We need a closed-loop three-phase stepper motor with a built-in brake and encoder. It's for builders of machine tools, rotary tables and packaging machines, who want to index an axis without a gearbox and not have it drop when the power goes. Plan on 3,000 a year. A version without the brake will follow, and it should come off the same tooling. We have to make this one for about 230 euros. We're an ordinary motor works with presses, lathes, mills, grinders, winding and moulding, and the usual suppliers for castings, forgings, extrusions, sintered parts, sheet metal, rubber, springs, electronics, plating and heat treatment.

It has to hold 35 N m at 6.8 A rms a phase, in full steps of 1.2 degrees, and still give about 10 N m at 1,000 rpm. Position feedback is absolute, 17 bits. With the power off it must hold a hanging load of 10 N m. Belts pull on the shaft with up to 300 N, 28 mm in front of the mounting face. The body must stay within 130 mm square and 370 mm behind that face; on one side only, fittings may stand out by up to 35 mm. Keep it under 20 kg so one fitter can lift it. Air gets to 40 °C and there's oil mist, but nobody asks for an IP rating.

Customers' machines have a 100 mm register and M10 screws on a 155 mm circle. Their couplings take a 24 mm shaft reaching 50 mm from the face, with an 8 x 7 x 36 key. The drive exists: 325 V DC bus, 24 V brake output, PTC thermistor input, and a 5 V RS-485 encoder port. Its motor cable ends in an M23 plug with three phases, earth and four signal contacts. The encoder cable is separate, 6 mm thick, and stays fixed to the motor.

---

**What direct drive asks of a 130 mm frame**

Steps of 1.2° are 300 a turn. Three phases give six steps per tooth pitch, so the rotor has 50 teeth. At 1,000 rpm that is 50 x 16.7 = 833 Hz in the iron, which rules out solid cores.

With an 80 mm rotor, 35 N m is 875 N at the teeth. Over a length of 144 mm that is 24 kPa of shear, high for a motor cooled only by still air. Torque and heat therefore govern the design, and strength hardly does.

**A brake that bolts on behind**

One long housing for motor and brake would save a joint, but the version without a brake would then need another housing. I end the motor proper at 225 mm with a rear bell. The brake, in a 60 mm housing of its own, bolts on behind it, followed by the end plate and encoder cap. The bell keeps the lead outlet that the other version needs; here it is the opening through which the leads are steered, under a small cover.

For the body I compare bare square laminations with a round stack in an aluminium sleeve. Bare sheets leave 288 edges to seal against mist. Over the stack's 144 mm, the sleeve's section in steel would also add 2.3 kg and bring the motor to 19.2 kg, close to the limit. The sleeve wins.

**Eight cores and four magnets**

One magnet between two 70 mm cores is the simplest rotor. Its 70 x 42 mm ring has a face of 2,463 mm², which would feed 17,600 mm² of core surface, a ratio of 0.14. Four groups, each with two 16 mm cores and a 4 mm magnet, bring the ratio to 0.61 in the same 144 mm.

The rotor keyway lies a quarter pitch off a tooth. A core turned end for end therefore stands half a pitch from its partner, and one die serves both. The shaft is stainless 303, which is non-magnetic and does not short the magnets through the bore.

All sheets are 0.5 mm DC01, phosphate coated and bonded. DC01 serves the cost aim, but it loses more at 833 Hz than silicon steel would.

**Winding and heat**

Twelve poles carry 36 turns each of 1.12 mm wire, four coils in series a phase. That is 144 turns of about 0.35 m in 0.985 mm², or 0.88 Ω. Full current makes 3 x 6.8² x 0.88 = 122 W in cold copper, and the brake coil adds 26 W. Four sides of 130 x 285 mm shed this at about 1,000 W/m², roughly 100 K above the air, and more once the copper is hot. A thermistor in the winding head therefore makes the drive cut the phases at 120 °C. That trip must set the brake before the phases go, or a hanging load drops. The drive is to switch its brake output off first, and the phases only after the brake's closing time, measured on the bench with the drive's own suppressor; the drive has to be checked for it, and for the same order when the mains fails.

The sleeve is shrunk on with 0.18 mm. At 180 °C its bore grows by 0.45 mm, so it drops over the stack. At 120 °C about 0.04 mm of grip remains, worth over 400 N m at a friction of 0.1, so the stack needs no pins.

**Shaft and the 0.18 mm air gap**

The sleeve's bore only narrows from rear to front, so the seats of bell, stator and flange are cut in one chucking. Spigot play of 0.03 mm, another 0.02 from the shrink fit and 0.02 at the rear bearing can put the rotor 0.035 mm off centre in a cold motor, a fifth of the gap. At 120 °C the bell's bearing seat opens by 0.05 mm more: about 0.06 mm off centre, a third of the gap, and the magnetic pull there has to be worked out.

The bearings are two 6205, 196.5 mm apart. The 300 N belt pull puts 300 x 239 / 196.5 = 365 N on the front one, against a dynamic rating of 14 kN. The front bearing locates the rotor; the rear one slides under a wave spring. At the output keyway a 20 mm core with the M8 centre hole sees 23 MPa from 35 N m, and 7 MPa from the belt. With a notch factor of 3 that is √(21² + 3 x 69²) = 121 MPa, half the 240 MPa or so that 303 endures. The 303 shaft cannot be hardened, so a hardened 420 collar, 32 mm across, carries the lip seal.

**Holding the load with the power off**

Six springs of 125 N press the armature on a disc with two linings of 30.2 mm mean radius. At a friction of 0.35 that holds 2 x 0.35 x 750 x 0.0302 = 15.9 N m. Springs of 100 N would hold 12.7 N m, and 12.1 with worn linings: 1.2 times the load, where holding brakes want 1.5 or more. A brake for the full 35 N m would need about 1,650 N of springs, more than the 1,400 N I estimate for the hot coil, and the brief asks for 10 N m.

The stronger springs cost some wear. Against 100 N springs, which press with 571 N when worn, the hot coil would release up to a gap of 0.48 mm. Over the new gap of 0.2 mm it pulls 1,400 N. Both figures fit a pull that falls with the square of the gap plus 0.295 mm, the iron's share. At 0.4 mm that leaves 1,400 x (0.495 / 0.695)² = 710 N against 721 N of springs, too little; at 0.35 mm it is 1,400 x (0.495 / 0.645)² = 825 N against 728 N. The shims therefore come out at 0.35 mm, after 0.15 mm of wear, which brings the gap back to 0.15 mm.

The brake is 90 mm across in a 116 mm bore, so the motor's leads pass beside it. Ground sleeves set its 0.2 mm gap on the bench. Its disc slides on a hexagon with nominally 0.1 mm of play, about 0.7° at the shaft, less than one step.

**Feedback and leads**

An optical disc would need cleaner air and more careful mounting. I use a magnet on the shaft's tip, 2.5 mm from a round board that carries the angle sensor, with a steel shield over the board.

The M23 connector stands on a block on top. Its leads run back over the brake to three plugs of four, two and three ways, which cannot be swapped. The encoder cable enters through an M16 gland in the cap, with one loose turn of its cores inside so that the cap can be lifted away.

**How the pieces are made**

A die-cast sleeve would need a core 173 mm long; at 2° of draft its bore would widen by 12 mm, against an outer wall of 3.5 mm at the corner notches. Sleeve and brake housing are therefore sawn from 6063 extrusions and bored. Flange, bell, end plate, cap and junction cover are A380 die castings, drafted and machined only at seats, joints and holes; the second version helps to pay for the dies. With 864,000 stator sheets a year, progressive dies are plain. Insulators, wire guide and encoder bracket are moulded in glass-filled PBT. Shaft, collar, bushes and brake body are turned, and the brake plates are laser cut and ground.

Bearings, magnets, seals, keys, circlips, connector, gland, plugs and brake coil are bought.

**Building and servicing**

The wound stator goes into the hot sleeve, then the flange with its bearing goes on. The rotor is guided in from behind, and the bell is pulled up by four 200 mm tie bolts. The tested brake follows as a unit, then its hub, the wired housing, the plugs, the end plate and the encoder.

When the linings have worn by 0.15 mm, cap, encoder, end plate, plugs, socket holder and friction plate come off, and a 0.2 mm shim is taken from under each brake sleeve.

**Against the brief**

- Holding torque, 35 N m: to be tested. I estimate just over 35, so there is no reserve. Held for long it is missed, as 40 °C air plus 100 K passes the 120 °C trip: it needs a fan in the customer's machine, as the M23 plug has no contact left to feed one, to be sized by a heat run, unless the buyer holds 35 N m only briefly.
- 10 N m at 1,000 rpm: to be tested, with the iron loss of DC01.
- 1.2° steps: met, by 50 teeth and three phases.
- 17-bit position: to be tested.
- Hanging load, 10 N m: 15.9 N m calculated, and 2 x 0.35 x 728 x 0.0302 = 15.4 with worn linings, 1.5 times the load. It then needs a friction of at least 0.23 to hold 10 N m, so it is to be tested, and so is the hot coil's release at a gap of 0.35 mm.
- Belt pull, 300 N: met, 365 N on a 14 kN bearing, and 300 x 42.5 = 12,750 N mm on the 25 mm journal, about 8 MPa; the keyway governs, at 121 of 240 MPa.
- Size: met. 130 mm square and 335.5 of 370 mm long, with the connector 27.5 of 35 mm proud.
- Mass: met, 16.9 of 20 kg.
- Mounting face, shaft and key: met, with a 100 mm register, 11 mm holes on 155 mm, and 24 mm reaching 50 mm with an 8 x 7 x 36 key.
- Cables: met, by the M23's 3 + earth + 4 contacts and a gland for 5 to 10 mm. Drive: open until its brake order is checked.
- Oil mist: to be tested. There is a lip seal, an O-ring at each of five spigots, and seals at connector and cover.
- Version without a brake: not drawn yet. The tooling carries over, but bell and end plate both have male spigots and need a ring of the housing's extrusion between them.
- 230 euros: not costed; that must come before release. Extrusions, shared dies, one rotor sheet for both polarities, DC01 and the magnetic encoder serve it.

Weak spots: in still air the motor cannot carry 6.8 A continuously. The brake holds under half of the motor's torque, so a hanging load must stay within 10 N m. The braked shaft rocks by 0.7° nominally, and by 1.3° if hub and disc are both 0.04 mm loose; they must be held to 0.03 mm each to stay under a step. Brake service means taking the encoder apart.

The model below relies on the machine for a fan. The drive's check, the costing and the buyer's answer on the fan hold up its release.

design.py (build123d, millimetres) builds the pieces and their assembly, and ends with product, the parts list, where each made piece names the folder of its shop programs. Part 1 of 3:

FILE: design.py
"""Three-phase closed-loop hybrid stepper motor, 130 mm frame, 35 N m, with a spring-applied brake and a 17-bit encoder.

Pieces on the motor's axis are built with their own z along it, toward the rear, and their y up.
"""

import math

from build123d import *


# Frame and the places of its seams, measured from the mounting face
FRAME = 130
HALF = FRAME / 2
NOTCH = 43  # half the width of a flat, between the corner notches
NOTCH_ROOT, NOTCH_EDGE, NOTCH_BEVEL = 9, 5, 7
SLEEVE_X, BELL_X, HOUSING_X, PLATE_X, CAP_X, END_X = 27, 200, 225, 285, 300, 335.5
CHANNEL_W, CHANNEL_DEPTH = 40, 0.4  # nameplate channel
BOLT_U, BOLT_V = 57, 35.5
BOLT_HOLE, BOLT_SINK, EXTRUDED_HOLE = 6.6, 11, 7
TIE_SEAT, TIE_LENGTH = 16, 200
HOUSING_BOLT_SEAT, HOUSING_BOLT_LENGTH = 5, 75
LEAD_IN = 0.5

# Die castings
WALL = 4
STOCK = 0.5  # left on faces that are machined
DRAFT, CORE_DRAFT = 1.5, 2
RIB = 3
LOBE_POCKET = [(47.8, -40, 1.8), (56, -27.5, 10), (62.5, -11, 1.1), (62.5, -40, 2.5)]  # in a lobe without a bolt
SIDE_POCKET = [(55.2, 28, 1.5), (62.5, 28, 1.5), (62.5, 11, 1.1)]  # beside a bolt
ROOT_POCKET = [(46.3, 41, 1), (53.3, 40.6, 1), (51, 35, 1)]  # between a bolt and a notch's root

# Spigots and their O-rings, which go in greased
SPIGOT, SPIGOT_WALL = 7, 3.5
SPIGOT_PLAY = 0.08
BEARING_SPIGOT_PLAY = 0.03  # flange and bell centre the rotor: H6/h6, finish turned; the stator's shrink fit opens the sleeve's seats by 0.02 more
BEARING_SPIGOT_WALL = 3  # thinner, to clear the winding heads
CORD, GROOVE_W, GROOVE_DEPTH, GROOVE_AT = 1.5, 2, 1.15, 2.5
FLANGE_BORE, STATOR_D, HOUSING_BORE, CAP_BORE = 121, 122, 116, 84  # the step between the first two stops the stator

# One dowel clocks each joint from flange to end plate; it is tight in the extrusion and slips into the casting
DOWEL_D, DOWEL_L, DOWEL_TIGHT, DOWEL_SLIP, DOWEL_DEPTH = 3, 10, 2.98, 3.1, 6
SLEEVE_DOWEL, HOUSING_DOWEL = (58, -38), (0, -61.5)
DOWEL_POCKET = [(52.3, -34, 1.2), *LOBE_POCKET[1:3], (62.5, -34, 1.5)]  # the pocket of the lobe that has the dowel

# Two opposite pry notches in the joint faces of brake housing and cap
PRY_D, PRY_DEPTH, PRY_ANGLES, HOUSING_PRY_R, CAP_PRY_R = 8, 1.5, (45, 225), 67.5, 53.5

# Front flange: NEMA 52 face, pilot 100 h7 and four holes on a circle of 155
EAR, EAR_R, EAR_BLEND = 14, 10.5, 1.5
MOUNT_PCD, MOUNT_HOLE, MOUNT_SINK = 155, 11, 13.5
PILOT_D, PILOT_H = 100, 5
EAR_POCKET, EAR_POCKET_DEPTH = [(61, 45, 2), (61, 12, 1.2), (53.5, 29, 50), (43, 43, 50)], 8  # half of it
FLANGE_RIB_TOP = 18
SEAL_D, SEAL_W, NECK_D = 47, 7, 45  # lip seal 32 x 47 x 7
COLLAR_D, COLLAR_PROUD, COLLAR_PRESS = 32, 2, 0.03  # the shoulder for the output hub, and the seal's track

# Bearings 6205 and their circlips
BEARING_BORE, BEARING_D, BEARING_W, INNER_RING_D = 25, 52, 15, 33.6
HUB_D = 61
FRONT_BEARING_X, REAR_BEARING_X = 7, 203.5
FLOAT_PLAY, SEAT_PRESS = 0.02, 0.02  # the rear seat is G6, the front seat M6
WAVE_ROOM, WAVE_T, WAVE_PRELOAD = 2, 0.5, 0.3
BORE_CLIP_GROOVE, BORE_CLIP_T, BORE_CLIP_SLOT = 55, 2, 2.15  # DIN 472 52
CLIP_T, CLIP_SLOT, HUB_CLIP_GROOVE = 1.2, 1.3, 19  # DIN 471 20
COLLAR_X = -PILOT_H - COLLAR_PROUD
COLLAR_L = FRONT_BEARING_X - COLLAR_X

# Rear bell
BELL_L = HOUSING_X - BELL_X
BELL_FLOOR = REAR_BEARING_X + BEARING_W + WAVE_ROOM - BELL_X
BELL_DRAFT = 1
BELL_HUB_Z, BELL_BOSS_Z, BELL_RIB_Z, BELL_BOSS_D, BELL_HOLE = 3, 7.5, 13, 10, 34
LEAD_R, LEAD_WAY_D, LEAD_WAY_LIP = 49.8, 8, 0.6  # all leads pass the brake on this radius
PHASE_WAY_ANGLE, SENSOR_WAY_ANGLE = 90, 133
EARTH_ANGLE, EARTH_BARREL, LUG_T, WASHER_T = 44, 6.2, 0.8, 0.5
OUTLET_D, OUTLET_Z, PAD_Y = 14, 13, 64.2  # the lead outlet of the motor without a brake; here the leads are steered through it into their grommet
# The bell's pockets end blunt, and leave solid metal for the cover's screws
BELL_SIDE_POCKET = [*SIDE_POCKET[:2], (62.5, 20, 1.5), (58.7, 20, 1.3)]
BELL_LOBE_POCKET = [LOBE_POCKET[0], (59, -23, 1.3), (62, -23, 1.3), (62, -40, 2.5)]
BELL_DOWEL_POCKET = [DOWEL_POCKET[0], *BELL_LOBE_POCKET[1:3], (62, -34, 1.5)]

# Finned brake housing: grooves as (middle, width, depth), from the middle of a side toward its bolt
FIN_GROOVES = [(-37, 4, 11), (-31, 3.6, 10), (-25.2, 3.2, 8.5), (-20, 2.5, 7), (-15, 2.5, 6), (15, 2.5, 6), (20, 2.5, 7), (25, 2.5, 7), (30, 2.5, 2), (36, 2, 1.5)]
FLUTES, FLUTE_W, FLUTE_DEPTH = (54.5, 58.3, 62.1), 1.4, 0.8  # fine grooves in the notches
HOUSING_BEVEL = 8.5
HOUSING_L = PLATE_X - HOUSING_X
PLATE_L = CAP_X - PLATE_X
PLATE_POCKET = [(45, -27, 1), (62.4, -27, 1.5), (62.4, 40, 2), (49.5, 40, 4), (40, 49.5, 1.5), (30, 47, 1)]  # in the end plate's rim
LEAD_HOLE = 18

# Connector, its block and the junction cover
CONNECTOR_X, CONNECTOR_HOLES = 254, 24
BLOCK_W, BLOCK_H, BLOCK_R, BLOCK_BORE = 32, 12, 2, 20
BLOCK_RING, BLOCK_GROOVE = 23, (22.4, 26.6)  # O-rings in both faces, so that housing, block and shell meet metal to metal
SHELL_D, SHELL_H, SHELL_FLANGE, SHELL_COLLAR_D, SHELL_COLLAR_H = 23, 15.5, 3, 26.5, 5  # M23 power connector, 3 + earth + 4
INSERT_D, INSERT_FACE, INSERT_BACK, CHAMBER = 18, 5, -5, 3  # the crimps lie sunk in the insert
POWER_PIN_D, SIGNAL_PIN_D, PIN_TOP, EARTH_LEADS_BY = 2, 1, 13, 1.5
COVER_GASKET_T, SQUEEZE = 1.5, 0.2
COVER_L, COVER_W, COVER_H, COVER_TOP_L, COVER_TOP_W, COVER_SKIRT, COVER_BACK = 28, 43, 17, 20.5, 25, 4.5, 10
COVER_WALL, COVER_ROOM_W = 2.5, 22
COVER_SCREWS, COVER_SEAT, COVER_SINK = [(x, y) for x in (7, 19) for y in (-16.5, 16.5)], 3.5, 6.8

# Encoder cap and gland
CAP_L = END_X - CAP_X
CAP_D, CAP_WALL = 89.5, 2.5
CAP_FLANGE, CAP_FLANGE_T, CAP_NOTCH, CAP_BLEND = 98, 6, 35.5, 1.5
CAP_BOSS_W, CAP_BOSS_Y, GLAND_SEAT_Y, GLAND_SEAT_D = 38, 48.3, 47.3, 22
CAP_SCREW = (-30.5, 43.5)
CAP_SPIGOT = 6
GLAND_X, GLAND_THREAD, GLAND_PITCH, GLAND_H = 317.5, 16, 1.5, 30  # M16 x 1.5

# Stator, for 35 N m at 6.8 A rms
SHEET = 0.5
STACK_X, STACK_L = 42, 144
SHRINK = 0.18  # the sleeve goes on at 180 C and grips up to 149 C; at 110 C the fit still carries over 500 N m
KEY_NOTCH_W, KEY_NOTCH_DEPTH = 4, 1.5  # takes the key of the stacking and shrinking fixtures
ROTOR_D, AIR_GAP = 80, 0.18
STATOR_BORE = ROTOR_D + 2 * AIR_GAP
POLES, POLE_W, SHOE_U, YOKE_U = 12, 10, 44, 55
POLE_TEETH = ((3, 7.2), (4, 6.9))  # teeth and their pitch in degrees, on poles that alternate
STATOR_TOOTH, STATOR_GAP_DEPTH, SHOE_EDGE = 2, 1.5, 0.25
PEG_R, PEG_HOLE, PEG_D, PEG_L = 58, 3, 2.7, 3

# Winding and its insulation
INSULATOR_T, INSULATOR_D, GUARD_T, GUARD_H, POST_W, CROWN_W, CROWN_H = 2, 120, 1.8, 13.5, 14, 1.5, 5
LINER_T, LINER_PLAY, LINER_MOUTH_U, LINER_OUT = 0.25, 0.05, 41.5, 3  # it wraps the shoes' edges and passes the stack, for 3 mm of creepage
LINER_L = STACK_L + 2 * LINER_OUT
LINED = LINER_T + 2 * LINER_PLAY  # from the iron to the wire
WEDGE_T, WEDGE_WEB = 0.6, 1
COIL_U = SHOE_U + LINED + WEDGE_T + LINER_PLAY
NEEDLE_LANE = 3  # between neighbouring coils; 36 turns, 1.2 over the enamel, lie in five layers beside it
GUIDE_X = STACK_X + STACK_L + GUARD_H
GUIDE_BORE, GUIDE_D, GUIDE_DEPTH, GUIDE_H, GUIDE_HOLE, GUIDE_LUG_L, GUIDE_LUG_ANGLES = 85.5, 113, 3.5, 5, 2.3, 1.5, (45, 165, 285)
TRACK_W = 2.5
PHASES = [(120, 46, "red"), (90, 49.5, "yellow"), (60, 53, "blue")]  # U, V, W: first pole, radius of its track in the wire guide, colour
COIL_TAIL = 5  # every coil starts so many degrees before its pole, and ends so many after it
STAR_ANGLE, STAR_D, STAR_L, STAR_Z, CRADLE_L, CRADLE_W = 240, 8, 18, 9.6, 2, 11
SENSOR_ANGLE, SENSOR_D, SENSOR_L = 135, 2.2, 15  # the thermistor reaches between two winding heads

# Rotor
ROTOR_TEETH, ROTOR_GAP_W, ROTOR_GAP_DEPTH = 50, 3.2, 2.2
TOOTH_PITCH = 360 / ROTOR_TEETH
GROUPS, CORE_L, RING_L = 4, 16, 1
MAGNET_D, MAGNET_BORE, MAGNET_T, MAGNET_PLAY = 70, 42, 4, 0.2
VENT_R, VENT_D, VENT_ANGLES = 22.5, 9, (45, 135, 225, 315)
CORE_SEAT, CORE_PLAY = 32, 0.1
BUSH_BORE, BUSH_D, BUSH_L, BUSH_FLANGE_D, BUSH_FLANGE_T, BUSH_PRESS = 30, 40, 13, 58, 3, 0.05

# Brake, built and gapped on the bench; its back lies on the bell, which cools it. 750 N of springs hold 15.9 N m at a friction of 0.35.
# At 130 C and 21.6 V the coil pulls 1400 N over the new gap, and still releases at 0.35; taking out the shims then gives back 0.2
BRAKE_D, BRAKE_PCD, BRAKE_ANGLES, SPACER_ANGLES, BRAKE_GAP = 90, 78, (30, 150, 270), (90, 210, 330), 0.2
BODY_L, BODY_BORE, BODY_PILOT_L, BODY_PILOT_PLAY, BRAKE_HOLE, BRAKE_SCREW_L = 29, 28, 2.5, 0.06, 5.5, 40
COIL_BORE, COIL_D, COIL_DEPTH, COIL_SUNK = 50, 68, 23, 1
COIL_LEAD_HOLE, COIL_LEAD_ANGLE, COIL_LEAD_Z = 4, 105, 11
ARMATURE_T, ARMATURE_BORE, HEAD_NOTCH = 5.8, 29, 10
DISC_D, DISC_T, LINING_BORE, LINING_T = 68, 2.8, 52, 1.5
FRICTION_T, FRICTION_BORE, FRICTION_HOLE, FRICTION_SCREW_L = 3.8, 40, 4.5, 30
SPACER_D, SPACER_BORE, SPACER_PLAY, SPACER_EDGE, SPACER_SEAT, SHIM_T = 8, 4.2, 0.1, 0.3, 3, 0.2
SPACER_L = SPACER_SEAT - SHIM_T + BRAKE_GAP + ARMATURE_T + DISC_T + 2 * LINING_T
SPRINGS, SPRING_D, SPRING_WIRE, SPRING_COILS, SPRING_FREE, SPRING_POCKET, SPRING_DEPTH = 6, 7, 1.4, 9, 23.3, 7.5, 18  # 125 N each when fitted
SPRING_FITTED = SPRING_DEPTH + BRAKE_GAP
HUB_AF, HUB_HEX_L, HUB_BOSS_D, HUB_L, HUB_BORE = 32, 7, 31, 16, 20
HUB_PLAY, HUB_PRESS = 0.1, 0.02  # the flats of hub and disc are finish milled; the braked shaft has 0.7 degrees of play, less than a step
HEX_CORNER = 2.5  # on hub and disc alike
POLE_X = HOUSING_X + BODY_L
ARMATURE_X = POLE_X + BRAKE_GAP
DISC_X = ARMATURE_X + ARMATURE_T + LINING_T
FRICTION_X = DISC_X + DISC_T + LINING_T
HUB_X = DISC_X - 1

# Plugs of winding, brake and thermistor, reached from behind with the end plate off
WINDING_PLUG, BRAKE_PLUG, SENSOR_PLUG = (4, 62), (2, 113), (3, SENSOR_WAY_ANGLE)  # ways, and angle round the axis
WAY_PITCH, JACK_H, JACK_WALL, JACK_BACK, JACK_MOUTH, JACK_BARB, JACK_PLAY, GRIP_L = 4.2, 7, 1, 14, 6, 0.4, 0.2, 7
HOLD_X = FRICTION_X + FRICTION_T
HOLD_T, HOLD_BORE, HOLD_D, HOLD_ANGLES, HOLD_NOTCH, HOLD_SCREW_R, HOLD_SCREW_ANGLES = 1.5, 56, 113.6, (46, 147), 24, 39, (62, 122)

# Encoder
HOLDER_X, HOLDER_D, HOLDER_L, TIP_D, TIP_L, GLUE_PLAY = 307, 14, 10, 8, 6.5, 0.05
TARGET_D, TARGET_T = 10, 2.5
TAIL_D, TAIL_HOLE = 15, 16
PLATE_PILOT_D, BRACKET_PILOT_L = 20, 3
BRACKET_D, BRACKET_WALL, BRACKET_H, BRACKET_LIP, BRACKET_SCREW_R, BRACKET_BOSS = 47, 2, 19.5, 1, 15.5, 5
BOARD_D, BOARD_T, BOARD_SCREW_R, BOARD_HOLE, BOARD_PILOT = 44, 1.6, 16.5, 2.4, 1.7
SOCKET_Y, SOCKET_W, SOCKET_L, SOCKET_H, WINDOW_W = 19.5, 8.3, 4.1, 4.3, 12  # JST GH, four ways
PLUG_W, PLUG_H, PLUG_IN, PLUG_OUT = 6.3, 2.8, 3, 2.7
SHIELD_T, SHIELD_BORE, SHIELD_H, SHIELD_FLANGE_D, SHIELD_BEND, SHIELD_SCREW_R = 0.8, 51, 27, 74, 2.5, 32.3

# Shaft: (diameter, the x at which that step ends). The output is 24 with a key DIN 6885 A 8 x 7
SHAFT_X, CENTRE_THREAD, CENTRE_DEPTH, TIP_CENTRE = -50, 8, 19, 3
JOURNAL = BEARING_BORE + 0.01
SHAFT_STEPS = [
    (24, COLLAR_X + LEAD_IN),
    (JOURNAL, FRONT_BEARING_X + BEARING_W),
    (BUSH_BORE + BUSH_PRESS, STACK_X + 0.2),
    (CORE_SEAT, STACK_X + STACK_L - 0.2),
    (BUSH_BORE + BUSH_PRESS, REAR_BEARING_X),
    (JOURNAL, REAR_BEARING_X + BEARING_W + 1),
    (24, HUB_X),
    (HUB_BORE + HUB_PRESS, HUB_X + HUB_L + 4),
    (TAIL_D, HOLDER_X),
    (TIP_D - GLUE_PLAY, HOLDER_X + TIP_L),
]
RELIEF_W, RELIEF_DEPTH = 2, 0.3
RELIEFS = [(1, SHAFT_STEPS[1][1] - RELIEF_W), (2, SHAFT_STEPS[2][1] - RELIEF_W), (4, SHAFT_STEPS[3][1]), (5, REAR_BEARING_X), (7, HUB_X)]  # (step, from)
CLIP_X = HUB_X + HUB_L
OUTPUT_KEY, CORE_KEY, HUB_KEY = (8, 7, 36, -28, 8), (10, 8, 140, STACK_X + STACK_L / 2, 11), (6, 6, 14, HUB_X + HUB_L / 2, 6.5)  # width, height, length, middle, floor
CORE_KEYWAY, HUB_KEYWAY, KEY_GRIP, KEY_PLAY = 19.3, 12.8, 0.03, 0.03  # P9 in the shaft

# Threads: pitch and tap drill
THREADS = {3: (0.5, 2.5), 4: (0.7, 3.3), 5: (0.8, 4.2), 6: (1, 5), 8: (1.25, 6.8)}
TIE_THREAD, HOUSING_THREAD, BRAKE_THREAD, FRICTION_THREAD, EARTH_THREAD, M3_THREAD, BLOCK_THREAD, M3_HOLE = 13, 12, 12.5, 13, 8.5, 6.5, 5.7, 3.4


def polar(r, angle):
    return r * math.cos(math.radians(angle)), r * math.sin(math.radians(angle))


def turn(point, angle):
    c, s = polar(1, angle)
    return (point[0] * c - point[1] * s, point[0] * s + point[1] * c, *point[2:])


def quarters(point):
    return [turn(point, 90 * k) for k in range(4)]


def slope(angle):
    return math.tan(math.radians(angle))


TIE_BOLTS = quarters((BOLT_U, BOLT_V))
HOUSING_BOLTS = quarters((BOLT_U, -BOLT_V))
MOUNT_HOLES = quarters(polar(MOUNT_PCD / 2, 45))
CAP_SCREWS = quarters(CAP_SCREW)
SHIELD_SCREWS = quarters(polar(SHIELD_SCREW_R, 45))
BRACKET_SCREWS = [polar(BRACKET_SCREW_R, a) for a in (45, 225)]
BOARD_SCREWS = [polar(BOARD_SCREW_R, a) for a in (0, 180)]
BLOCK_SCREWS = quarters((CONNECTOR_HOLES / 2, CONNECTOR_HOLES / 2))
BRAKE_SCREWS = [polar(BRAKE_PCD / 2, a) for a in BRAKE_ANGLES]
SPRING_PLACES = [polar(BRAKE_PCD / 2, 360 / SPRINGS * k) for k in range(SPRINGS)]
SPACERS = [polar(BRAKE_PCD / 2, a) for a in SPACER_ANGLES]
HOLD_SCREWS = [polar(HOLD_SCREW_R, a) for a in HOLD_SCREW_ANGLES]
EARTH_SCREW = polar(LEAD_R, EARTH_ANGLE)
LEAD_WAYS = [polar(LEAD_R, a) for a in (PHASE_WAY_ANGLE, SENSOR_WAY_ANGLE)]
HOUSING_PRIES, CAP_PRIES = ([polar(r, a) for a in PRY_ANGLES] for r in (HOUSING_PRY_R, CAP_PRY_R))
# Earth stands in the middle, the phases on one side of it and the low voltages on the other, 7 mm of air from the nearest phase
PHASE_PINS, SIGNAL_PINS = [polar(6, 90 + a) for a in (0, 52, -52)], [polar(6.5, 270 + a) for a in (-14, 14, -42, 42)]
STAR_R, SENSOR_R = PHASES[1][1], PHASES[2][1]
PEGS = [polar(PEG_R, a) for a in (30, 150, 210, 330)]
POLE_ANGLES = [360 / POLES * k for k in range(POLES)]
ABOVE, BELOW = (Align.CENTER, Align.CENTER, Align.MIN), (Align.CENTER, Align.CENTER, Align.MAX)


def rounding(before, corner, after):
    """Start, middle and end of the arc that rounds a corner (x, y, radius); a sharp corner is its own point."""
    point = Vector(corner[:2])
    if len(corner) < 3:
        return [point]
    back, on = ((Vector(c[:2]) - point).normalized() for c in (before, after))
    half = math.radians(back.get_angle(on)) / 2
    reach, rise = corner[2] / math.tan(half), corner[2] / math.sin(half) - corner[2]
    return [point + back * reach, point + (back + on).normalized() * rise, point + on * reach]


def outline(corners):
    """A flat face through the corners (x, y); a third number rounds that corner."""
    bends = [rounding(corners[k - 1], c, corners[(k + 1) % len(corners)]) for k, c in enumerate(corners)]
    edges = []
    for last, bend in zip([bends[-1], *bends], bends):
        if abs(bend[0] - last[-1]) > 1e-6:
            edges.append(Edge.make_line(last[-1], bend[0]))
        if len(bend) == 3:
            edges.append(Edge.make_three_point_arc(*bend))
    face = Face(Wire(edges))
    return face if face.normal_at().Z > 0 else Face(Wire([e.reversed() for e in edges[::-1]]))


def section(corners):
    """A half section (r, z), to be revolved about z."""
    return Plane.XZ * outline(corners)


def level(sketch, z, way=1):
    """A sketch, or a list of faces, at height z and looking up or down, to be extruded with draft."""
    return [Pos(0, 0, z) * (f if f.normal_at().Z * way > 0 else -f) for f in (sketch if isinstance(sketch, list) else sketch.faces())]


def ring(bore, d, z0, z1, edge=0):
    """The half section of a ring, with chamfered edges."""
    a, b = bore / 2, d / 2
    if not edge:
        return [(a, z0), (b, z0), (b, z1), (a, z1)]
    inside = [(a + edge, z1), (a, z1 - edge), (a, z0 + edge), (a + edge, z0)] if bore else [(0, z1), (0, z0)]
    return [(b - edge, z0), (b, z0 + edge), (b, z1 - edge), (b - edge, z1), *inside]


def drill_depth(d, thread):
    return thread + 2 * THREADS[d][0]


def tapped(d, thread):
    """The room of a blind tapped hole, from z = 0 down, with the drill's point."""
    core, depth = THREADS[d][1] / 2, drill_depth(d, thread)
    with BuildPart() as hole:
        revolve(section([(0, 1), (d / 2, 1), (d / 2, -thread), (core, -thread), (core, -depth), (0, -depth - core * slope(20))]), Axis.Z)
    return hole.part


def at_level(points, z):
    return Locations(*[(x, y, z) for x, y in points])


def dowel_hole(d):
    """The room of a dowel's blind hole, from z = 0 down, with the drill's point."""
    with BuildPart() as hole:
        revolve(section([(0, 1), (d / 2, 1), (d / 2, -DOWEL_DEPTH), (0, -DOWEL_DEPTH - d / 2 * slope(31))]), Axis.Z)
    return hole.part


def on_face(point, z, way):
    return Plane((*point, z), z_dir=(0, 0, way))


def spigot(bore, z, way, length=SPIGOT):
    """A spigot's turned outside, from its root at z to its tip, with the O-ring's groove."""
    play = BEARING_SPIGOT_PLAY if bore in (FLANGE_BORE, STATOR_D) else SPIGOT_PLAY
    r, floor = (bore - play) / 2, bore / 2 - GROOVE_DEPTH
    line = [(r, 0), (r, GROOVE_AT), (floor, GROOVE_AT), (floor, GROOVE_AT + GROOVE_W), (r, GROOVE_AT + GROOVE_W), (r, length - LEAD_IN), (r - LEAD_IN, length)]
    return [(a, z + way * b) for a, b in line]


def spigot_stock(bore, z, way, length=SPIGOT):
    """The half section of what the lathe takes off round a spigot and from the face at its root."""
    line = spigot(bore, z, way, length)
    return section([*line, (FRAME, line[-1][1]), (FRAME, z)])


def cast_spigot(bore, z, way, length=SPIGOT):
    r = bore / 2 + STOCK
    return section([(0, z), (r + length * slope(CORE_DRAFT), z), (r, z + way * length), (0, z + way * length)])


def frame_corners(half=HALF, notch=NOTCH, root=NOTCH_ROOT, edge=NOTCH_EDGE):
    """The square section with a rounded notch in each corner."""
    return [turn(c, 90 * k) for k in range(4) for c in ((half, notch, edge), (notch, notch, root), (notch, half, edge))]


def bevelled_corners():
    """The end plate's section: the notches have a bevel in their root."""
    corner = ((HALF, NOTCH, 1), (NOTCH + NOTCH_BEVEL, NOTCH, 1), (NOTCH, NOTCH + NOTCH_BEVEL, 1), (NOTCH, HALF, 1))
    return [turn(c, 90 * k) for k in range(4) for c in corner]


def pockets(corners):
    """A pocket's outline in each quarter of the frame."""
    return [outline([turn(c, 90 * k) for c in corners]) for k in range(4)]


def lobe_pockets(corners, short):
    """The first lobe has the dowel, with a short pocket on one side of it and a root pocket on the other."""
    return [outline(short), outline(mirrored(ROOT_POCKET)), *pockets(corners)[1:]]


def mirrored(corners):
    return [(u, -v, *r) for u, v, *r in corners]


def bar(r0, r1, width, angle):
    return outline([turn(c, angle) for c in ((r0, -width / 2), (r1, -width / 2), (r1, width / 2), (r0, width / 2))])


def sector(r0, r1, start, end):
    inner, outer = ([polar(r, a) for a in (start, (start + end) / 2, end)] for r in (r0, r1))
    return Face(Wire([Edge.make_line(inner[0], outer[0]), Edge.make_three_point_arc(*outer), Edge.make_line(outer[2], inner[2]), Edge.make_three_point_arc(*inner[::-1])]))


def circle(d, at=(0, 0)):
    return Pos(*at) * Face(Wire.make_circle(d / 2))


def cored(d, z, depth, points):
    """Tapered core pins that enter at z; a negative depth goes down."""
    with BuildPart() as pins:
        extrude(level([circle(d, at) for at in points], z, depth), abs(depth), taper=CORE_DRAFT)
    return pins.part


# ---------------------------------------------------------------- housing

def front_flange_casting():
    top, lip, mouth = SLEEVE_X + STOCK, SLEEVE_X + SPIGOT, FLANGE_BORE / 2 - BEARING_SPIGOT_WALL
    floor, pilot, seat = WALL - PILOT_H, PILOT_D / 2 + STOCK, BEARING_D / 2 - STOCK / 2
    with BuildPart() as casting:
        with BuildSketch(mode=Mode.PRIVATE) as plate:
            RectangleRounded(FRAME, FRAME, EAR_R)
        with Locations((0, 0, EAR)):
            Box(FRAME + 10, FRAME + 10, 1, align=BELOW)
        extrude(level(outline(frame_corners(HALF + 0.2)), EAR), top - EAR, taper=DRAFT)
        fillet([edge for edge in casting.edges().filter_by_position(Axis.Z, EAR - 0.01, EAR + 0.01) if max(map(abs, edge.center())) < HALF + 1], EAR_BLEND)
        extrude(level(plate.sketch, EAR), top - EAR, taper=DRAFT, mode=Mode.INTERSECT)
        extrude(level(plate.sketch, EAR, -1), EAR + STOCK, taper=DRAFT)
        revolve(section([(0, 0), (pilot + 0.2, 0), (pilot, -PILOT_H), (0, -PILOT_H)]), Axis.Z)
        revolve(cast_spigot(FLANGE_BORE, SLEEVE_X, 1), Axis.Z)
        room = [(0, lip), (0, top), (HUB_D / 2, top), (HUB_D / 2 + 1, floor, 2), (pilot - 6, floor, 2), (pilot - 3, WALL, 2), (mouth - 1, WALL, 2), (mouth, lip)]
        revolve(section(room), Axis.Z, mode=Mode.SUBTRACT)
        rib = [(HUB_D / 2 - 2, floor), (pilot - 2, floor), (pilot - 2, 1), (mouth + 1, 1), (mouth + 1, FLANGE_RIB_TOP), (HUB_D / 2 - 2, FLANGE_RIB_TOP)]
        with BuildPart(mode=Mode.PRIVATE) as ribs:
            extrude(level([bar(HUB_D / 2 - 3, HALF, RIB + 1.2, angle) for angle in range(0, 360, 45)], floor), FLANGE_RIB_TOP - floor, taper=CORE_DRAFT)
            revolve(section(rib), Axis.Z, mode=Mode.INTERSECT)
        add(ribs.part)
        neck = NECK_D / 2 - STOCK
        bore = [(0, -PILOT_H), (neck + 0.7, -PILOT_H), (neck, FRONT_BEARING_X + STOCK), (seat - 0.7, FRONT_BEARING_X + STOCK), (seat, top), (0, top)]
        revolve(section(bore), Axis.Z, mode=Mode.SUBTRACT)
        extrude(level(lobe_pockets(LOBE_POCKET, DOWEL_POCKET) + pockets(SIDE_POCKET) + pockets(ROOT_POCKET), top, -1), top - EAR_POCKET_DEPTH - RIB, taper=CORE_DRAFT, mode=Mode.SUBTRACT)
        corner = [*EAR_POCKET, *[(v, u, r) for u, v, r in EAR_POCKET[-2::-1]], (EAR_POCKET[0][1], EAR_POCKET[0][1], EAR_R - 1)]
        extrude(level(pockets(corner), -STOCK), EAR_POCKET_DEPTH + STOCK, taper=2 * CORE_DRAFT, mode=Mode.SUBTRACT)
        add(cored(MOUNT_HOLE - STOCK, EAR, -EAR - STOCK, MOUNT_HOLES), mode=Mode.SUBTRACT)
        add(cored(THREADS[6][1] - STOCK, top, -TIE_THREAD - 2, TIE_BOLTS), mode=Mode.SUBTRACT)
    return casting.part


def flange_bore():
    """From the hub's face to the pilot's face: bearing seat, circlip groove, neck and seal seat."""
    r, clip = (BEARING_D - SEAT_PRESS) / 2, FRONT_BEARING_X + BEARING_W
    groove = [(r, clip + BORE_CLIP_SLOT), (BORE_CLIP_GROOVE / 2, clip + BORE_CLIP_SLOT), (BORE_CLIP_GROOVE / 2, clip), (r, clip)]
    seal = [(NECK_D / 2, SEAL_W - PILOT_H), (SEAL_D / 2, SEAL_W - PILOT_H), (SEAL_D / 2, LEAD_IN - PILOT_H), (SEAL_D / 2 + LEAD_IN, -PILOT_H)]
    return [(r + LEAD_IN, SLEEVE_X), (r, SLEEVE_X - LEAD_IN), *groove, (r, FRONT_BEARING_X), (NECK_D / 2, FRONT_BEARING_X), *seal]


def make_front_flange():
    with BuildPart() as flange:
        add(front_flange_casting())
        revolve(spigot_stock(FLANGE_BORE, SLEEVE_X, 1), Axis.Z, mode=Mode.SUBTRACT)
        pilot = PILOT_D / 2
        revolve(section([(pilot - LEAD_IN, -PILOT_H), (pilot, LEAD_IN - PILOT_H), (pilot, 0), (FRAME, 0), (FRAME, -PILOT_H)]), Axis.Z, mode=Mode.SUBTRACT)
        revolve(section([(0, SLEEVE_X + 1), (HUB_D / 2 + 1, SLEEVE_X + 1), (HUB_D / 2 + 1, SLEEVE_X), *flange_bore(), (0, -PILOT_H)]), Axis.Z, mode=Mode.SUBTRACT)
        with at_level(MOUNT_HOLES, EAR):
            CounterSinkHole(MOUNT_HOLE / 2, MOUNT_SINK / 2, EAR + 1, 90)
        with at_level(TIE_BOLTS, SLEEVE_X):
            add(tapped(6, TIE_THREAD), mode=Mode.SUBTRACT)
        with at_level([SLEEVE_DOWEL], SLEEVE_X):
            add(dowel_hole(DOWEL_SLIP), mode=Mode.SUBTRACT)
    return flange.part


def sleeve_corners():
    corners = frame_corners()
    channel = [(HALF, -CHANNEL_W / 2), (HALF - CHANNEL_DEPTH, CHANNEL_DEPTH - CHANNEL_W / 2), (HALF - CHANNEL_DEPTH, CHANNEL_W / 2 - CHANNEL_DEPTH), (HALF, CHANNEL_W / 2)]
    return [*channel, *corners[:6], *[turn(c, 180) for c in channel], *corners[6:]]


def sleeve_bore():
    """From the rear face to the front face. It only narrows, so the seats of bell, stator and flange are one cut."""
    r, front, length, stop = STATOR_D / 2, FLANGE_BORE / 2, BELL_X - SLEEVE_X, STACK_X - SLEEVE_X
    return [(r + LEAD_IN, length), (r, length - LEAD_IN), (r, stop), (front, stop), (front, LEAD_IN), (front + LEAD_IN, 0)]


def make_sleeve():
    length = BELL_X - SLEEVE_X
    with BuildPart() as sleeve:
        extrude(level(outline(sleeve_corners()), 0), length)
        revolve(section([(0, length), *sleeve_bore(), (0, 0)]), Axis.Z, mode=Mode.SUBTRACT)
        with at_level(TIE_BOLTS, length):
            Hole(EXTRUDED_HOLE / 2)
        with Locations(on_face(SLEEVE_DOWEL, 0, -1), on_face(SLEEVE_DOWEL, length, 1)):
            add(dowel_hole(DOWEL_TIGHT), mode=Mode.SUBTRACT)
    return sleeve.part


def rear_bell_casting():
    top, floor, mouth = BELL_L + STOCK, BELL_FLOOR, STATOR_D / 2 - BEARING_SPIGOT_WALL
    seat, well = BEARING_D / 2 - STOCK / 2, HOUSING_BORE / 2 - SPIGOT_WALL - STOCK
    with BuildPart() as casting:
        extrude(level(outline(frame_corners()), -STOCK), top + STOCK, taper=BELL_DRAFT)
        revolve(cast_spigot(STATOR_D, 0, -1), Axis.Z)
        revolve(cast_spigot(HOUSING_BORE, BELL_L, 1), Axis.Z)
        hub = BELL_HUB_Z - STOCK
        revolve(section([(0, -SPIGOT), (mouth, -SPIGOT), (mouth - 1, floor, 2), (HUB_D / 2 + 0.7, floor, 2), (HUB_D / 2, hub), (0, hub)]), Axis.Z, mode=Mode.SUBTRACT)
        revolve(section([(0, top), (well - 0.5, top), (well, BELL_L + SPIGOT), (0, BELL_L + SPIGOT)]), Axis.Z, mode=Mode.SUBTRACT)
        ribs = [bar(HUB_D / 2 - 2, mouth + 1, RIB + 0.6, angle) for angle in (*BRAKE_ANGLES, 210, 330)]
        extrude(level(ribs, floor, -1), floor - BELL_RIB_Z, taper=CORE_DRAFT)
        extrude(level([circle(BELL_BOSS_D, at) for at in BRAKE_SCREWS], floor, -1), floor - BELL_BOSS_Z, taper=CORE_DRAFT)
        earth_boss = [turn(c, EARTH_ANGLE) for c in ((LEAD_R - 4.5, -4.5, 4), (mouth + 1, -4.5), (mouth + 1, 4.5), (LEAD_R - 4.5, 4.5, 4))]
        extrude(level(outline(earth_boss), floor, -1), floor - BELL_RIB_Z, taper=CORE_DRAFT)
        hole = BELL_HOLE / 2 - STOCK
        revolve(section([(0, hub), (seat, hub), (seat - 0.7, floor - STOCK), (hole - 0.3, floor - STOCK), (hole, top), (0, top)]), Axis.Z, mode=Mode.SUBTRACT)
        add(cored(LEAD_WAY_D - STOCK, top, floor - top, LEAD_WAYS), mode=Mode.SUBTRACT)
        add(cored(BOLT_SINK - STOCK, top, TIE_SEAT - BELL_L, TIE_BOLTS), mode=Mode.SUBTRACT)
        add(cored(BOLT_HOLE - STOCK, -STOCK, TIE_SEAT + 2 * STOCK, TIE_BOLTS), mode=Mode.SUBTRACT)
        add(cored(THREADS[6][1] - STOCK, top, -HOUSING_THREAD, HOUSING_BOLTS), mode=Mode.SUBTRACT)
        add(cored(THREADS[5][1] - STOCK, top, -BRAKE_THREAD, BRAKE_SCREWS), mode=Mode.SUBTRACT)
        extrude(level(lobe_pockets(BELL_LOBE_POCKET, BELL_DOWEL_POCKET), -STOCK), BELL_L - drill_depth(6, HOUSING_THREAD) - RIB, taper=CORE_DRAFT, mode=Mode.SUBTRACT)
        extrude(level(pockets(BELL_SIDE_POCKET) + pockets(mirrored(BELL_SIDE_POCKET)), -STOCK), floor + STOCK, taper=CORE_DRAFT, mode=Mode.SUBTRACT)
        extrude(level(pockets(ROOT_POCKET), -STOCK), TIE_SEAT - 2, taper=CORE_DRAFT, mode=Mode.SUBTRACT)
        extrude(level(pockets(mirrored(ROOT_POCKET)), top, -1), HOUSING_THREAD + 2, taper=CORE_DRAFT, mode=Mode.SUBTRACT)
    return casting.part


def bell_bore():
    """From the hub's face to the brake's seat."""
    r, floor = (BEARING_D + FLOAT_PLAY) / 2, BELL_FLOOR
    return [(r + LEAD_IN, BELL_HUB_Z), (r, BELL_HUB_Z + LEAD_IN), (r, floor), (BELL_HOLE / 2, floor), (BELL_HOLE / 2, BELL_L - LEAD_IN), (BELL_HOLE / 2 + LEAD_IN, BELL_L)]


def make_rear_bell():
    well, top = HOUSING_BORE / 2 - SPIGOT_WALL, Plane((0, PAD_Y, 0), x_dir=(0, 0, 1), z_dir=(0, 1, 0))
    with BuildPart() as bell:
        add(rear_bell_casting())
        revolve(spigot_stock(STATOR_D, 0, -1), Axis.Z, mode=Mode.SUBTRACT)
        revolve(spigot_stock(HOUSING_BORE, BELL_L, 1), Axis.Z, mode=Mode.SUBTRACT)
        inside = [(0, 0), (HUB_D / 2 + 1, 0), (HUB_D / 2 + 1, BELL_HUB_Z), *bell_bore(), (well, BELL_L), (well, BELL_L + SPIGOT), (0, BELL_L + SPIGOT)]
        revolve(section(inside), Axis.Z, mode=Mode.SUBTRACT)
        with at_level(TIE_BOLTS, BELL_L):
            CounterBoreHole(BOLT_HOLE / 2, BOLT_SINK / 2, BELL_L - TIE_SEAT, BELL_L + 1)
        with at_level(HOUSING_BOLTS, BELL_L):
            add(tapped(6, HOUSING_THREAD), mode=Mode.SUBTRACT)
        with at_level(BRAKE_SCREWS, BELL_L):
            add(tapped(5, BRAKE_THREAD), mode=Mode.SUBTRACT)
        with at_level([EARTH_SCREW], BELL_L):
            add(tapped(4, EARTH_THREAD), mode=Mode.SUBTRACT)
        with at_level(LEAD_WAYS, BELL_L):
            Hole(LEAD_WAY_D / 2, BELL_L - BELL_FLOOR + 1)
        with Locations(on_face(SLEEVE_DOWEL, 0, -1), on_face(HOUSING_DOWEL, BELL_L, 1)):
            add(dowel_hole(DOWEL_SLIP), mode=Mode.SUBTRACT)
        with Locations(top):
            with Locations((BELL_L / 2, 0)):
                Box(BELL_L + 1, COVER_W + 1, 2, align=ABOVE, mode=Mode.SUBTRACT)
            with Locations((OUTLET_Z, 0)):
                Hole(OUTLET_D / 2, 12)
            with Locations(*COVER_SCREWS):
                add(tapped(3, M3_THREAD), mode=Mode.SUBTRACT)
    return bell.part


def housing_corners():
    """The finned section. It repeats each quarter turn, but the top has no grooves under the connector block."""
    corners = []
    for angle in range(0, 360, 90):
        side = []
        for middle, width, depth in FIN_GROOVES:
            if angle != 90 or abs(middle) - width / 2 > BLOCK_W / 2:
                a, b, root = -middle - width / 2, -middle + width / 2, min(width / 2 - 0.2, depth - 0.6)
                side = [(HALF, a, 0.4), (HALF - depth, a, root), (HALF - depth, b, root), (HALF, b, 0.4)] + side
        flutes = [c for u in FLUTES for c in ((u - FLUTE_W / 2, NOTCH), (u - FLUTE_W / 4, NOTCH - FLUTE_DEPTH), (u + FLUTE_W / 4, NOTCH - FLUTE_DEPTH), (u + FLUTE_W / 2, NOTCH))]
        wall = [(NOTCH + HOUSING_BEVEL, NOTCH, 1), *flutes, (HALF, NOTCH, 0.6)]
        corners += [turn(c, angle) for c in (*side, *wall[::-1], *[(c[1], c[0], *c[2:]) for c in wall])]
    return corners


def housing_bore():
    r = HOUSING_BORE / 2
    return [(r + LEAD_IN, HOUSING_L), (r, HOUSING_L - LEAD_IN), (r, LEAD_IN), (r + LEAD_IN, 0)]


def make_brake_housing():
    with BuildPart() as housing:
        extrude(level(outline(housing_corners()), 0), HOUSING_L)
        revolve(section([(0, HOUSING_L), *housing_bore(), (0, 0)]), Axis.Z, mode=Mode.SUBTRACT)
        with at_level(HOUSING_BOLTS, HOUSING_L):
            Hole(EXTRUDED_HOLE / 2)
        with Locations(Plane((0, HALF, CONNECTOR_X - HOUSING_X), x_dir=(0, 0, 1), z_dir=(0, 1, 0))):
            CounterSinkHole(LEAD_HOLE / 2, LEAD_HOLE / 2 + LEAD_IN, 12, 90)
            with Locations(*BLOCK_SCREWS):
                add(tapped(3, BLOCK_THREAD), mode=Mode.SUBTRACT)  # blind, so that no water follows the screws
        with Locations(on_face(HOUSING_DOWEL, 0, -1), on_face(HOUSING_DOWEL, HOUSING_L, 1)):
            add(dowel_hole(DOWEL_TIGHT), mode=Mode.SUBTRACT)
        with at_level(HOUSING_PRIES, HOUSING_L):
            Hole(PRY_D / 2, PRY_DEPTH)
    return housing.part


def end_plate_casting():
    top, floor, mouth, well = PLATE_L + STOCK, PLATE_L - WALL, HOUSING_BORE / 2 - SPIGOT_WALL, CAP_BORE / 2 - SPIGOT_WALL - STOCK
    boss_z, beyond = PLATE_L - drill_depth(3, M3_THREAD) - 2.5, HOUSING_BORE / 2 + 2 * STOCK
    with BuildPart() as casting:
        extrude(level(outline(bevelled_corners()), -STOCK), top + STOCK, taper=DRAFT)
        revolve(cast_spigot(HOUSING_BORE, 0, -1), Axis.Z)
        revolve(cast_spigot(CAP_BORE, PLATE_L, 1, CAP_SPIGOT), Axis.Z)
        revolve(section([(0, -SPIGOT), (mouth, -SPIGOT), (mouth - 0.8, floor, 2), (0, floor)]), Axis.Z, mode=Mode.SUBTRACT)
        revolve(section([(0, top), (well - 0.4, top), (well, PLATE_L + CAP_SPIGOT), (0, PLATE_L + CAP_SPIGOT)]), Axis.Z, mode=Mode.SUBTRACT)
        for points, d in ((CAP_SCREWS, 9), (SHIELD_SCREWS + BRACKET_SCREWS, 7)):
            extrude(level([circle(d, at) for at in points], floor, -1), floor - boss_z, taper=2 * CORE_DRAFT)
        with BuildSketch(mode=Mode.PRIVATE) as rim:
            add(pockets(PLATE_POCKET))
            Circle(beyond, mode=Mode.SUBTRACT)
            with Locations(HOUSING_DOWEL):
                Rectangle(DOWEL_D + 2 * RIB, 10, mode=Mode.SUBTRACT)
            fillet([v for v in rim.vertices() if abs(abs(Vector(v)) - beyond) < 0.01], 0.8)
        extrude(level(rim.sketch, -STOCK), floor + STOCK, taper=CORE_DRAFT, mode=Mode.SUBTRACT)
        add(cored(PLATE_PILOT_D - STOCK, top, floor - top, [(0, 0)]), mode=Mode.SUBTRACT)
        add(cored(BOLT_SINK - STOCK, top, HOUSING_BOLT_SEAT - PLATE_L, HOUSING_BOLTS), mode=Mode.SUBTRACT)
        add(cored(BOLT_HOLE - STOCK, -STOCK, HOUSING_BOLT_SEAT + 2 * STOCK, HOUSING_BOLTS), mode=Mode.SUBTRACT)
    return casting.part


def plate_well():
    """Inside the cap's spigot: the encoder's seat and its pilot bore."""
    pilot, well = PLATE_PILOT_D / 2, CAP_BORE / 2 - SPIGOT_WALL
    return [(well, PLATE_L + CAP_SPIGOT), (well, PLATE_L), (pilot + LEAD_IN, PLATE_L), (pilot, PLATE_L - LEAD_IN), (pilot, PLATE_L - WALL)]


def make_end_plate():
    with BuildPart() as plate:
        add(end_plate_casting())
        revolve(spigot_stock(HOUSING_BORE, 0, -1), Axis.Z, mode=Mode.SUBTRACT)
        revolve(spigot_stock(CAP_BORE, PLATE_L, 1, CAP_SPIGOT), Axis.Z, mode=Mode.SUBTRACT)
        revolve(section([(0, PLATE_L + CAP_SPIGOT), *plate_well(), (0, PLATE_L - WALL)]), Axis.Z, mode=Mode.SUBTRACT)
        with at_level(HOUSING_BOLTS, PLATE_L):
            CounterBoreHole(BOLT_HOLE / 2, BOLT_SINK / 2, PLATE_L - HOUSING_BOLT_SEAT, PLATE_L + 1)
        with at_level(CAP_SCREWS + SHIELD_SCREWS + BRACKET_SCREWS, PLATE_L):
            add(tapped(3, M3_THREAD), mode=Mode.SUBTRACT)
        with Locations(on_face(HOUSING_DOWEL, 0, -1)):
            add(dowel_hole(DOWEL_SLIP), mode=Mode.SUBTRACT)
    return plate.part


def encoder_cap_casting():
    mouth, roof, rise = CAP_BORE / 2 - STOCK / 2, CAP_L - CAP_WALL, CAP_L - CAP_FLANGE_T
    with BuildPart() as casting:
        extrude(level(outline(frame_corners(CAP_FLANGE / 2, CAP_NOTCH, 6, 3)), -STOCK), CAP_FLANGE_T + STOCK, taper=CORE_DRAFT)
        fillet(casting.edges().group_by(Axis.Z)[-1], CAP_BLEND)
        r, foot = CAP_D / 2, CAP_D / 2 + CAP_BLEND + 0.3
        revolve(section([(0, 0), (foot, 0), (foot, CAP_FLANGE_T), (r, CAP_FLANGE_T, CAP_BLEND), (r - rise * slope(DRAFT), CAP_L), (0, CAP_L)]), Axis.Z)
        boss = [(-CAP_BOSS_W / 2, 0), (CAP_BOSS_W / 2, 0), (CAP_BOSS_W / 2, CAP_BOSS_Y, 1.5), (-CAP_BOSS_W / 2, CAP_BOSS_Y, 1.5)]
        extrude(level(outline(boss), CAP_FLANGE_T - CAP_BLEND), rise + CAP_BLEND, taper=DRAFT)
        revolve(section([(0, -STOCK), (mouth, -STOCK), (mouth - CAP_L * slope(CORE_DRAFT), roof, 2), (0, roof)]), Axis.Z, mode=Mode.SUBTRACT)
    return casting.part


def cap_bore():
    r = CAP_BORE / 2
    return [(r + LEAD_IN, 0), (r, LEAD_IN), (r, CAP_SPIGOT + LEAD_IN), (r - 1, CAP_SPIGOT + LEAD_IN + 1)]


def make_encoder_cap():
    with BuildPart() as cap:
        add(encoder_cap_casting())
        revolve(section([(0, -1), (FRAME, -1), (FRAME, 0), *cap_bore(), (0, cap_bore()[-1][1])]), Axis.Z, mode=Mode.SUBTRACT)
        with at_level(CAP_SCREWS, CAP_FLANGE_T):
            Hole(M3_HOLE / 2, CAP_FLANGE_T + 1)
        with at_level(CAP_PRIES, 0):
            Hole(PRY_D / 2, PRY_DEPTH)
        with Locations(Plane((0, GLAND_SEAT_Y, GLAND_X - CAP_X), x_dir=(0, 0, 1), z_dir=(0, 1, 0))):
            Cylinder(GLAND_SEAT_D / 2, 3, align=ABOVE, mode=Mode.SUBTRACT)
            Hole(GLAND_THREAD / 2, 12)
    return cap.part


def junction_cover_casting():
    """z is up, x runs along the motor from the bell's seam."""
    lean, w = slope(DRAFT), COVER_W / 2
    flanks = [(-w, 0), (w, 0), (w - COVER_SKIRT * lean * 2, COVER_SKIRT, 2), (COVER_TOP_W / 2, COVER_H, 1), (-COVER_TOP_W / 2, COVER_H, 1), (COVER_SKIRT * lean * 2 - w, COVER_SKIRT, 2)]
    ends = [(0, 0), (COVER_L, 0), (COVER_L - COVER_BACK * lean, COVER_BACK, 1), (COVER_TOP_L, COVER_H), (COVER_H * lean, COVER_H)]
    roof, room, back = COVER_H - COVER_WALL, COVER_ROOM_W / 2, COVER_L - COVER_WALL - 2
    with BuildPart() as hollow:
        extrude(Plane.YZ * outline([(-room, 0), (room, 0), (room - 0.8, roof, 1.5), (0.8 - room, roof, 1.5)]), COVER_L, dir=(1, 0, 0))
        inner = [(COVER_WALL, 0), (back, 0), (back - 0.6, COVER_BACK + 1, 2), (COVER_TOP_L - 1.2, roof), (COVER_WALL + 0.8, roof)]
        extrude(Plane.XZ * outline(inner), w, both=True, mode=Mode.INTERSECT)
    with BuildPart() as casting:
        extrude(Plane.YZ * outline(flanks), COVER_L, dir=(1, 0, 0))
        extrude(Plane.XZ * outline(ends), w, both=True, mode=Mode.INTERSECT)
        add(hollow.part, mode=Mode.SUBTRACT)
        with at_level(COVER_SCREWS, COVER_SEAT):
            Cone(COVER_SINK / 2 - 0.25, COVER_SINK / 2 + 0.25, COVER_H - COVER_SEAT, align=ABOVE, mode=Mode.SUBTRACT)
    return casting.part


def make_junction_cover():
    with BuildPart() as cover:
        add(junction_cover_casting())
        with at_level(COVER_SCREWS, COVER_SEAT):
            Hole(M3_HOLE / 2, COVER_SEAT + 1)
    return cover.part


def make_cover_gasket():
    with BuildPart() as gasket:
        with BuildSketch():
            with Locations((BELL_L / 2, 0)):
                RectangleRounded(BELL_L, COVER_W, 1)
            with Locations((OUTLET_Z, 0)):
                Circle(OUTLET_D / 2, mode=Mode.SUBTRACT)
            with Locations(*COVER_SCREWS):
                Circle(M3_HOLE / 2, mode=Mode.SUBTRACT)
        extrude(amount=COVER_GASKET_T)
    return gasket.part


def make_connector_block():
    with BuildPart() as block:
        with BuildSketch():
            RectangleRounded(BLOCK_W, BLOCK_W, BLOCK_R)
        extrude(amount=BLOCK_H)
        with Locations((0, 0, BLOCK_H)):
            CounterSinkHole(BLOCK_BORE / 2, BLOCK_BORE / 2 + LEAD_IN, counter_sink_angle=90)
        with at_level(BLOCK_SCREWS, BLOCK_H):
            Hole(M3_HOLE / 2)
        for z in (0, BLOCK_H - GROOVE_DEPTH):
            revolve(section(ring(*BLOCK_GROOVE, z, z + GROOVE_DEPTH)), Axis.Z, mode=Mode.SUBTRACT)
    return block.part


# ---------------------------------------------------------------- stator

def shoe_half_width(pole):
    teeth, pitch = POLE_TEETH[pole % 2]
    return polar(STATOR_BORE / 2, (teeth - 1) * pitch / 2)[1] + STATOR_TOOTH / 2


def slot_corners(pole):
    """The winding slot between this pole and the next, open to the bore."""
    pitch, inside = 360 / POLES, STATOR_BORE / 2 - 3
    flank = lambda w: [(inside, w), (SHOE_U, w, SHOE_EDGE), (SHOE_U, POLE_W / 2), (YOKE_U, POLE_W / 2)]
    far = [turn(c, pitch) for c in mirrored(flank(shoe_half_width(pole + 1)))]
    return [turn(c, POLE_ANGLES[pole]) for c in (*flank(shoe_half_width(pole)), (YOKE_U, YOKE_U * slope(pitch / 2)), *far[::-1])]

def stator_gaps():
    """The gaps between the fine teeth of all pole shoes."""
    gaps, r = [], STATOR_BORE / 2
    for pole, angle in enumerate(POLE_ANGLES):
        teeth, pitch = POLE_TEETH[pole % 2]
        w = (math.radians(pitch) * r - STATOR_TOOTH) / 2
        for k in range(teeth - 1):
            gaps.append([turn(c, angle + (k - (teeth - 2) / 2) * pitch) for c in ((r - 1, -w), (r + STATOR_GAP_DEPTH, -w), (r + STATOR_GAP_DEPTH, w), (r - 1, w))])
    return gaps


def key_notch():
    w, r = KEY_NOTCH_W / 2, STATOR_D / 2
    return [(-w, KEY_NOTCH_DEPTH - r), (-w, -r - 0.5), (w, -r - 0.5), (w, KEY_NOTCH_DEPTH - r)]


def make_stator_lamination():
    with BuildPart() as sheet:
        with BuildSketch():
            Circle((STATOR_D + SHRINK) / 2)
            Circle(STATOR_BORE / 2, mode=Mode.SUBTRACT)
            add([outline(slot_corners(pole)) for pole in range(POLES)], mode=Mode.SUBTRACT)
            add([outline(gap) for gap in stator_gaps()], mode=Mode.SUBTRACT)
            add(outline(key_notch()), mode=Mode.SUBTRACT)
            with Locations(*PEGS):
                Circle(PEG_HOLE / 2, mode=Mode.SUBTRACT)
        extrude(amount=SHEET)
    return sheet.part


def on_poles(u0, u1, width):
    return [bar(u0, u1, width, angle) for angle in POLE_ANGLES]


def make_insulator():
    """z = 0 lies on the stack. Each arm has a crown for the wire, a guard that keeps it off the bore and a post that keeps it off the housing."""
    guard_u, rim = SHOE_U - GUARD_T, YOKE_U + GUARD_T
    guards = [bar(guard_u, SHOE_U, 2 * shoe_half_width(pole), angle) for pole, angle in enumerate(POLE_ANGLES)]
    with BuildPart() as insulator:
        with BuildSketch():
            Circle(INSULATOR_D / 2)
            RegularPolygon(YOKE_U, POLES, major_radius=False, rotation=180 / POLES, mode=Mode.SUBTRACT)
            add(on_poles(guard_u, rim, POLE_W))
            add(guards)
        extrude(amount=INSULATOR_T)
        extrude(level(guards + on_poles(YOKE_U, rim, POST_W), INSULATOR_T), GUARD_H - INSULATOR_T, taper=1)
        extrude(level(on_poles(SHOE_U - 0.5, YOKE_U + 0.5, CROWN_W), INSULATOR_T), CROWN_H - INSULATOR_T)
        with Locations(*PEGS):
            Cylinder(PEG_D / 2, PEG_L, align=BELOW)
    return insulator.part


def across_slot(side, other=None):
    """Corners given on a pole, as they lie about the middle of the slot beside it: those of this pole, and those of the next."""
    near, far = ([turn(c, -180 / POLES) for c in corners] for corners in (side, other or side))
    return near, mirrored(far)[::-1]


def liner_line(depth):
    """The liner's section, at this depth in the film, from the narrow shoe's flank to the wide one's. All folds have an inner radius of one thickness."""
    inset, wrap, fold = LINER_PLAY + depth, LINER_T + depth, 2 * LINER_T - depth
    flank = lambda w: [(LINER_MOUTH_U, w + inset), (SHOE_U + inset, w + inset, wrap), (SHOE_U + inset, POLE_W / 2 + inset, fold), (YOKE_U - inset, POLE_W / 2 + inset, fold)]
    near, far = across_slot(flank(shoe_half_width(0)), flank(shoe_half_width(1)))
    return [*near, ((YOKE_U - inset) / polar(1, 180 / POLES)[0], 0, fold), *far]


def make_slot_liner():
    with BuildPart() as liner:
        extrude(level(outline(liner_line(0) + liner_line(LINER_T)[::-1]), 0), LINER_L)
    return liner.part


def make_slot_wedge():
    """Its wings lie behind the shoes and shut the slot; its web stands in the needle's lane, between the two phases."""
    under, tip, w = SHOE_U + LINED, POLE_W / 2 + LINED + 0.2, WEDGE_WEB / 2
    c, s = polar(1, 180 / POLES)
    root, end = (under + WEDGE_T - w * s) / c, (YOKE_U - LINED) / c - 0.3
    near, far = across_slot([(under, tip, 0.2), (under + WEDGE_T, tip, 0.2)])
    with BuildPart() as wedge:
        extrude(level(outline([(under / c, 0, 2), *near, (root, -w, 0.4), (end, -w, 0.4), (end, w, 0.4), (root, w, 0.4), *far]), 0), LINER_L)
    return wedge.part


def coil_build(u):
    """How thick the turns lie on the pole's flank, at u from the axis."""
    return u * slope(180 / POLES) - NEEDLE_LANE / 2 / polar(1, 180 / POLES)[0] - POLE_W / 2 - LINED


def make_coil():
    """Thirty-six turns round the pole on +x; z = 0 is the middle of the stack."""
    width, length = POLE_W + 2 * LINED, STACK_L + 2 * CROWN_H
    with BuildPart() as coil:
        for u in (COIL_U, YOKE_U - LINED - LINER_PLAY):
            build = coil_build(u)
            with BuildSketch(Plane.YZ.offset(u)):
                RectangleRounded(width + 2 * build, length + 2 * build, build + 2)
        loft(ruled=True)
        with BuildSketch(Plane.YZ):
            RectangleRounded(width, length, 2)
        extrude(amount=YOKE_U, mode=Mode.SUBTRACT)
    return coil.part


def phase_poles(first):
    """A phase's four poles, in the order in which it is wound."""
    return [first - 90 * k for k in range(4)]


def star_place():
    """The middle of the star point's crimp on the wire guide, with z along the crimp."""
    return Plane((*polar(STAR_R, STAR_ANGLE), STAR_Z), x_dir=(*polar(1, STAR_ANGLE), 0), z_dir=(*polar(1, STAR_ANGLE + 90), 0))


def make_wire_guide():
    """z = 0 lies on the insulator's guards and posts. Each phase's crossovers have a track of their own; the back carries the star point."""
    w, lean = TRACK_W / 2, GUIDE_DEPTH * slope(1)
    tracks = [c for _, r, _ in PHASES for c in ((r - w - lean, 0), (r - w, GUIDE_DEPTH), (r + w, GUIDE_DEPTH), (r + w + lean, 0))]
    tails = [polar(r, a) for pole, r, _ in PHASES for a in (pole + COIL_TAIL, phase_poles(pole)[-1] - COIL_TAIL)]
    with BuildPart() as guide:
        revolve(section([(GUIDE_BORE / 2 + 0.1, 0), *tracks, (GUIDE_D / 2 - 0.1, 0), (GUIDE_D / 2, GUIDE_H), (GUIDE_BORE / 2, GUIDE_H)]), Axis.Z)
        extrude(level([sector(YOKE_U + 0.2, GUIDE_D / 2 - 0.1, a - 7.5, a + 7.5) for a in GUIDE_LUG_ANGLES], 0, -1), GUIDE_LUG_L)  # between the posts
        cheeks = [Pos(*polar(side * STAR_L / 4, STAR_ANGLE + 90)) * bar(STAR_R - CRADLE_W / 2, STAR_R + CRADLE_W / 2, CRADLE_L, STAR_ANGLE) for side in (-1, 1)]
        extrude(level(cheeks, GUIDE_H), STAR_Z - GUIDE_H - 1, taper=1)
        with Locations(star_place()):
            Cylinder(STAR_D / 2 + GLUE_PLAY, STAR_L, mode=Mode.SUBTRACT)
        with at_level([*tails, polar(SENSOR_R, SENSOR_ANGLE)], GUIDE_H):
            Hole(GUIDE_HOLE / 2, GUIDE_H - GUIDE_DEPTH + 0.1)
    return guide.part


# ---------------------------------------------------------------- rotor

def rotor_gaps():
    """The gaps between the teeth. They lie a quarter pitch off the keyway, so a core that is turned over stands half a pitch from its partner."""
    r, w = ROTOR_D / 2, ROTOR_GAP_W / 2
    gap = ((r - ROTOR_GAP_DEPTH, -w + 0.3), (r + 0.5, -w), (r + 0.5, w), (r - ROTOR_GAP_DEPTH, w - 0.3))
    return [[turn(c, 90 + TOOTH_PITCH * (k + 0.25)) for c in gap] for k in range(ROTOR_TEETH)]


def keyway_corners():
    w = (CORE_KEY[0] + CORE_PLAY) / 2
    return [(-w, CORE_SEAT / 2 - 2), (w, CORE_SEAT / 2 - 2), (w, CORE_KEYWAY), (-w, CORE_KEYWAY)]


def make_rotor_lamination():
    with BuildPart() as sheet:
        with BuildSketch():
            Circle(ROTOR_D / 2)
            add([outline(gap) for gap in rotor_gaps()], mode=Mode.SUBTRACT)
            Circle((CORE_SEAT + CORE_PLAY) / 2, mode=Mode.SUBTRACT)
            add(outline(keyway_corners()), mode=Mode.SUBTRACT)
            with Locations(*[polar(VENT_R, a) for a in VENT_ANGLES]):
                Circle(VENT_D / 2, mode=Mode.SUBTRACT)
        extrude(amount=SHEET)
    return sheet.part
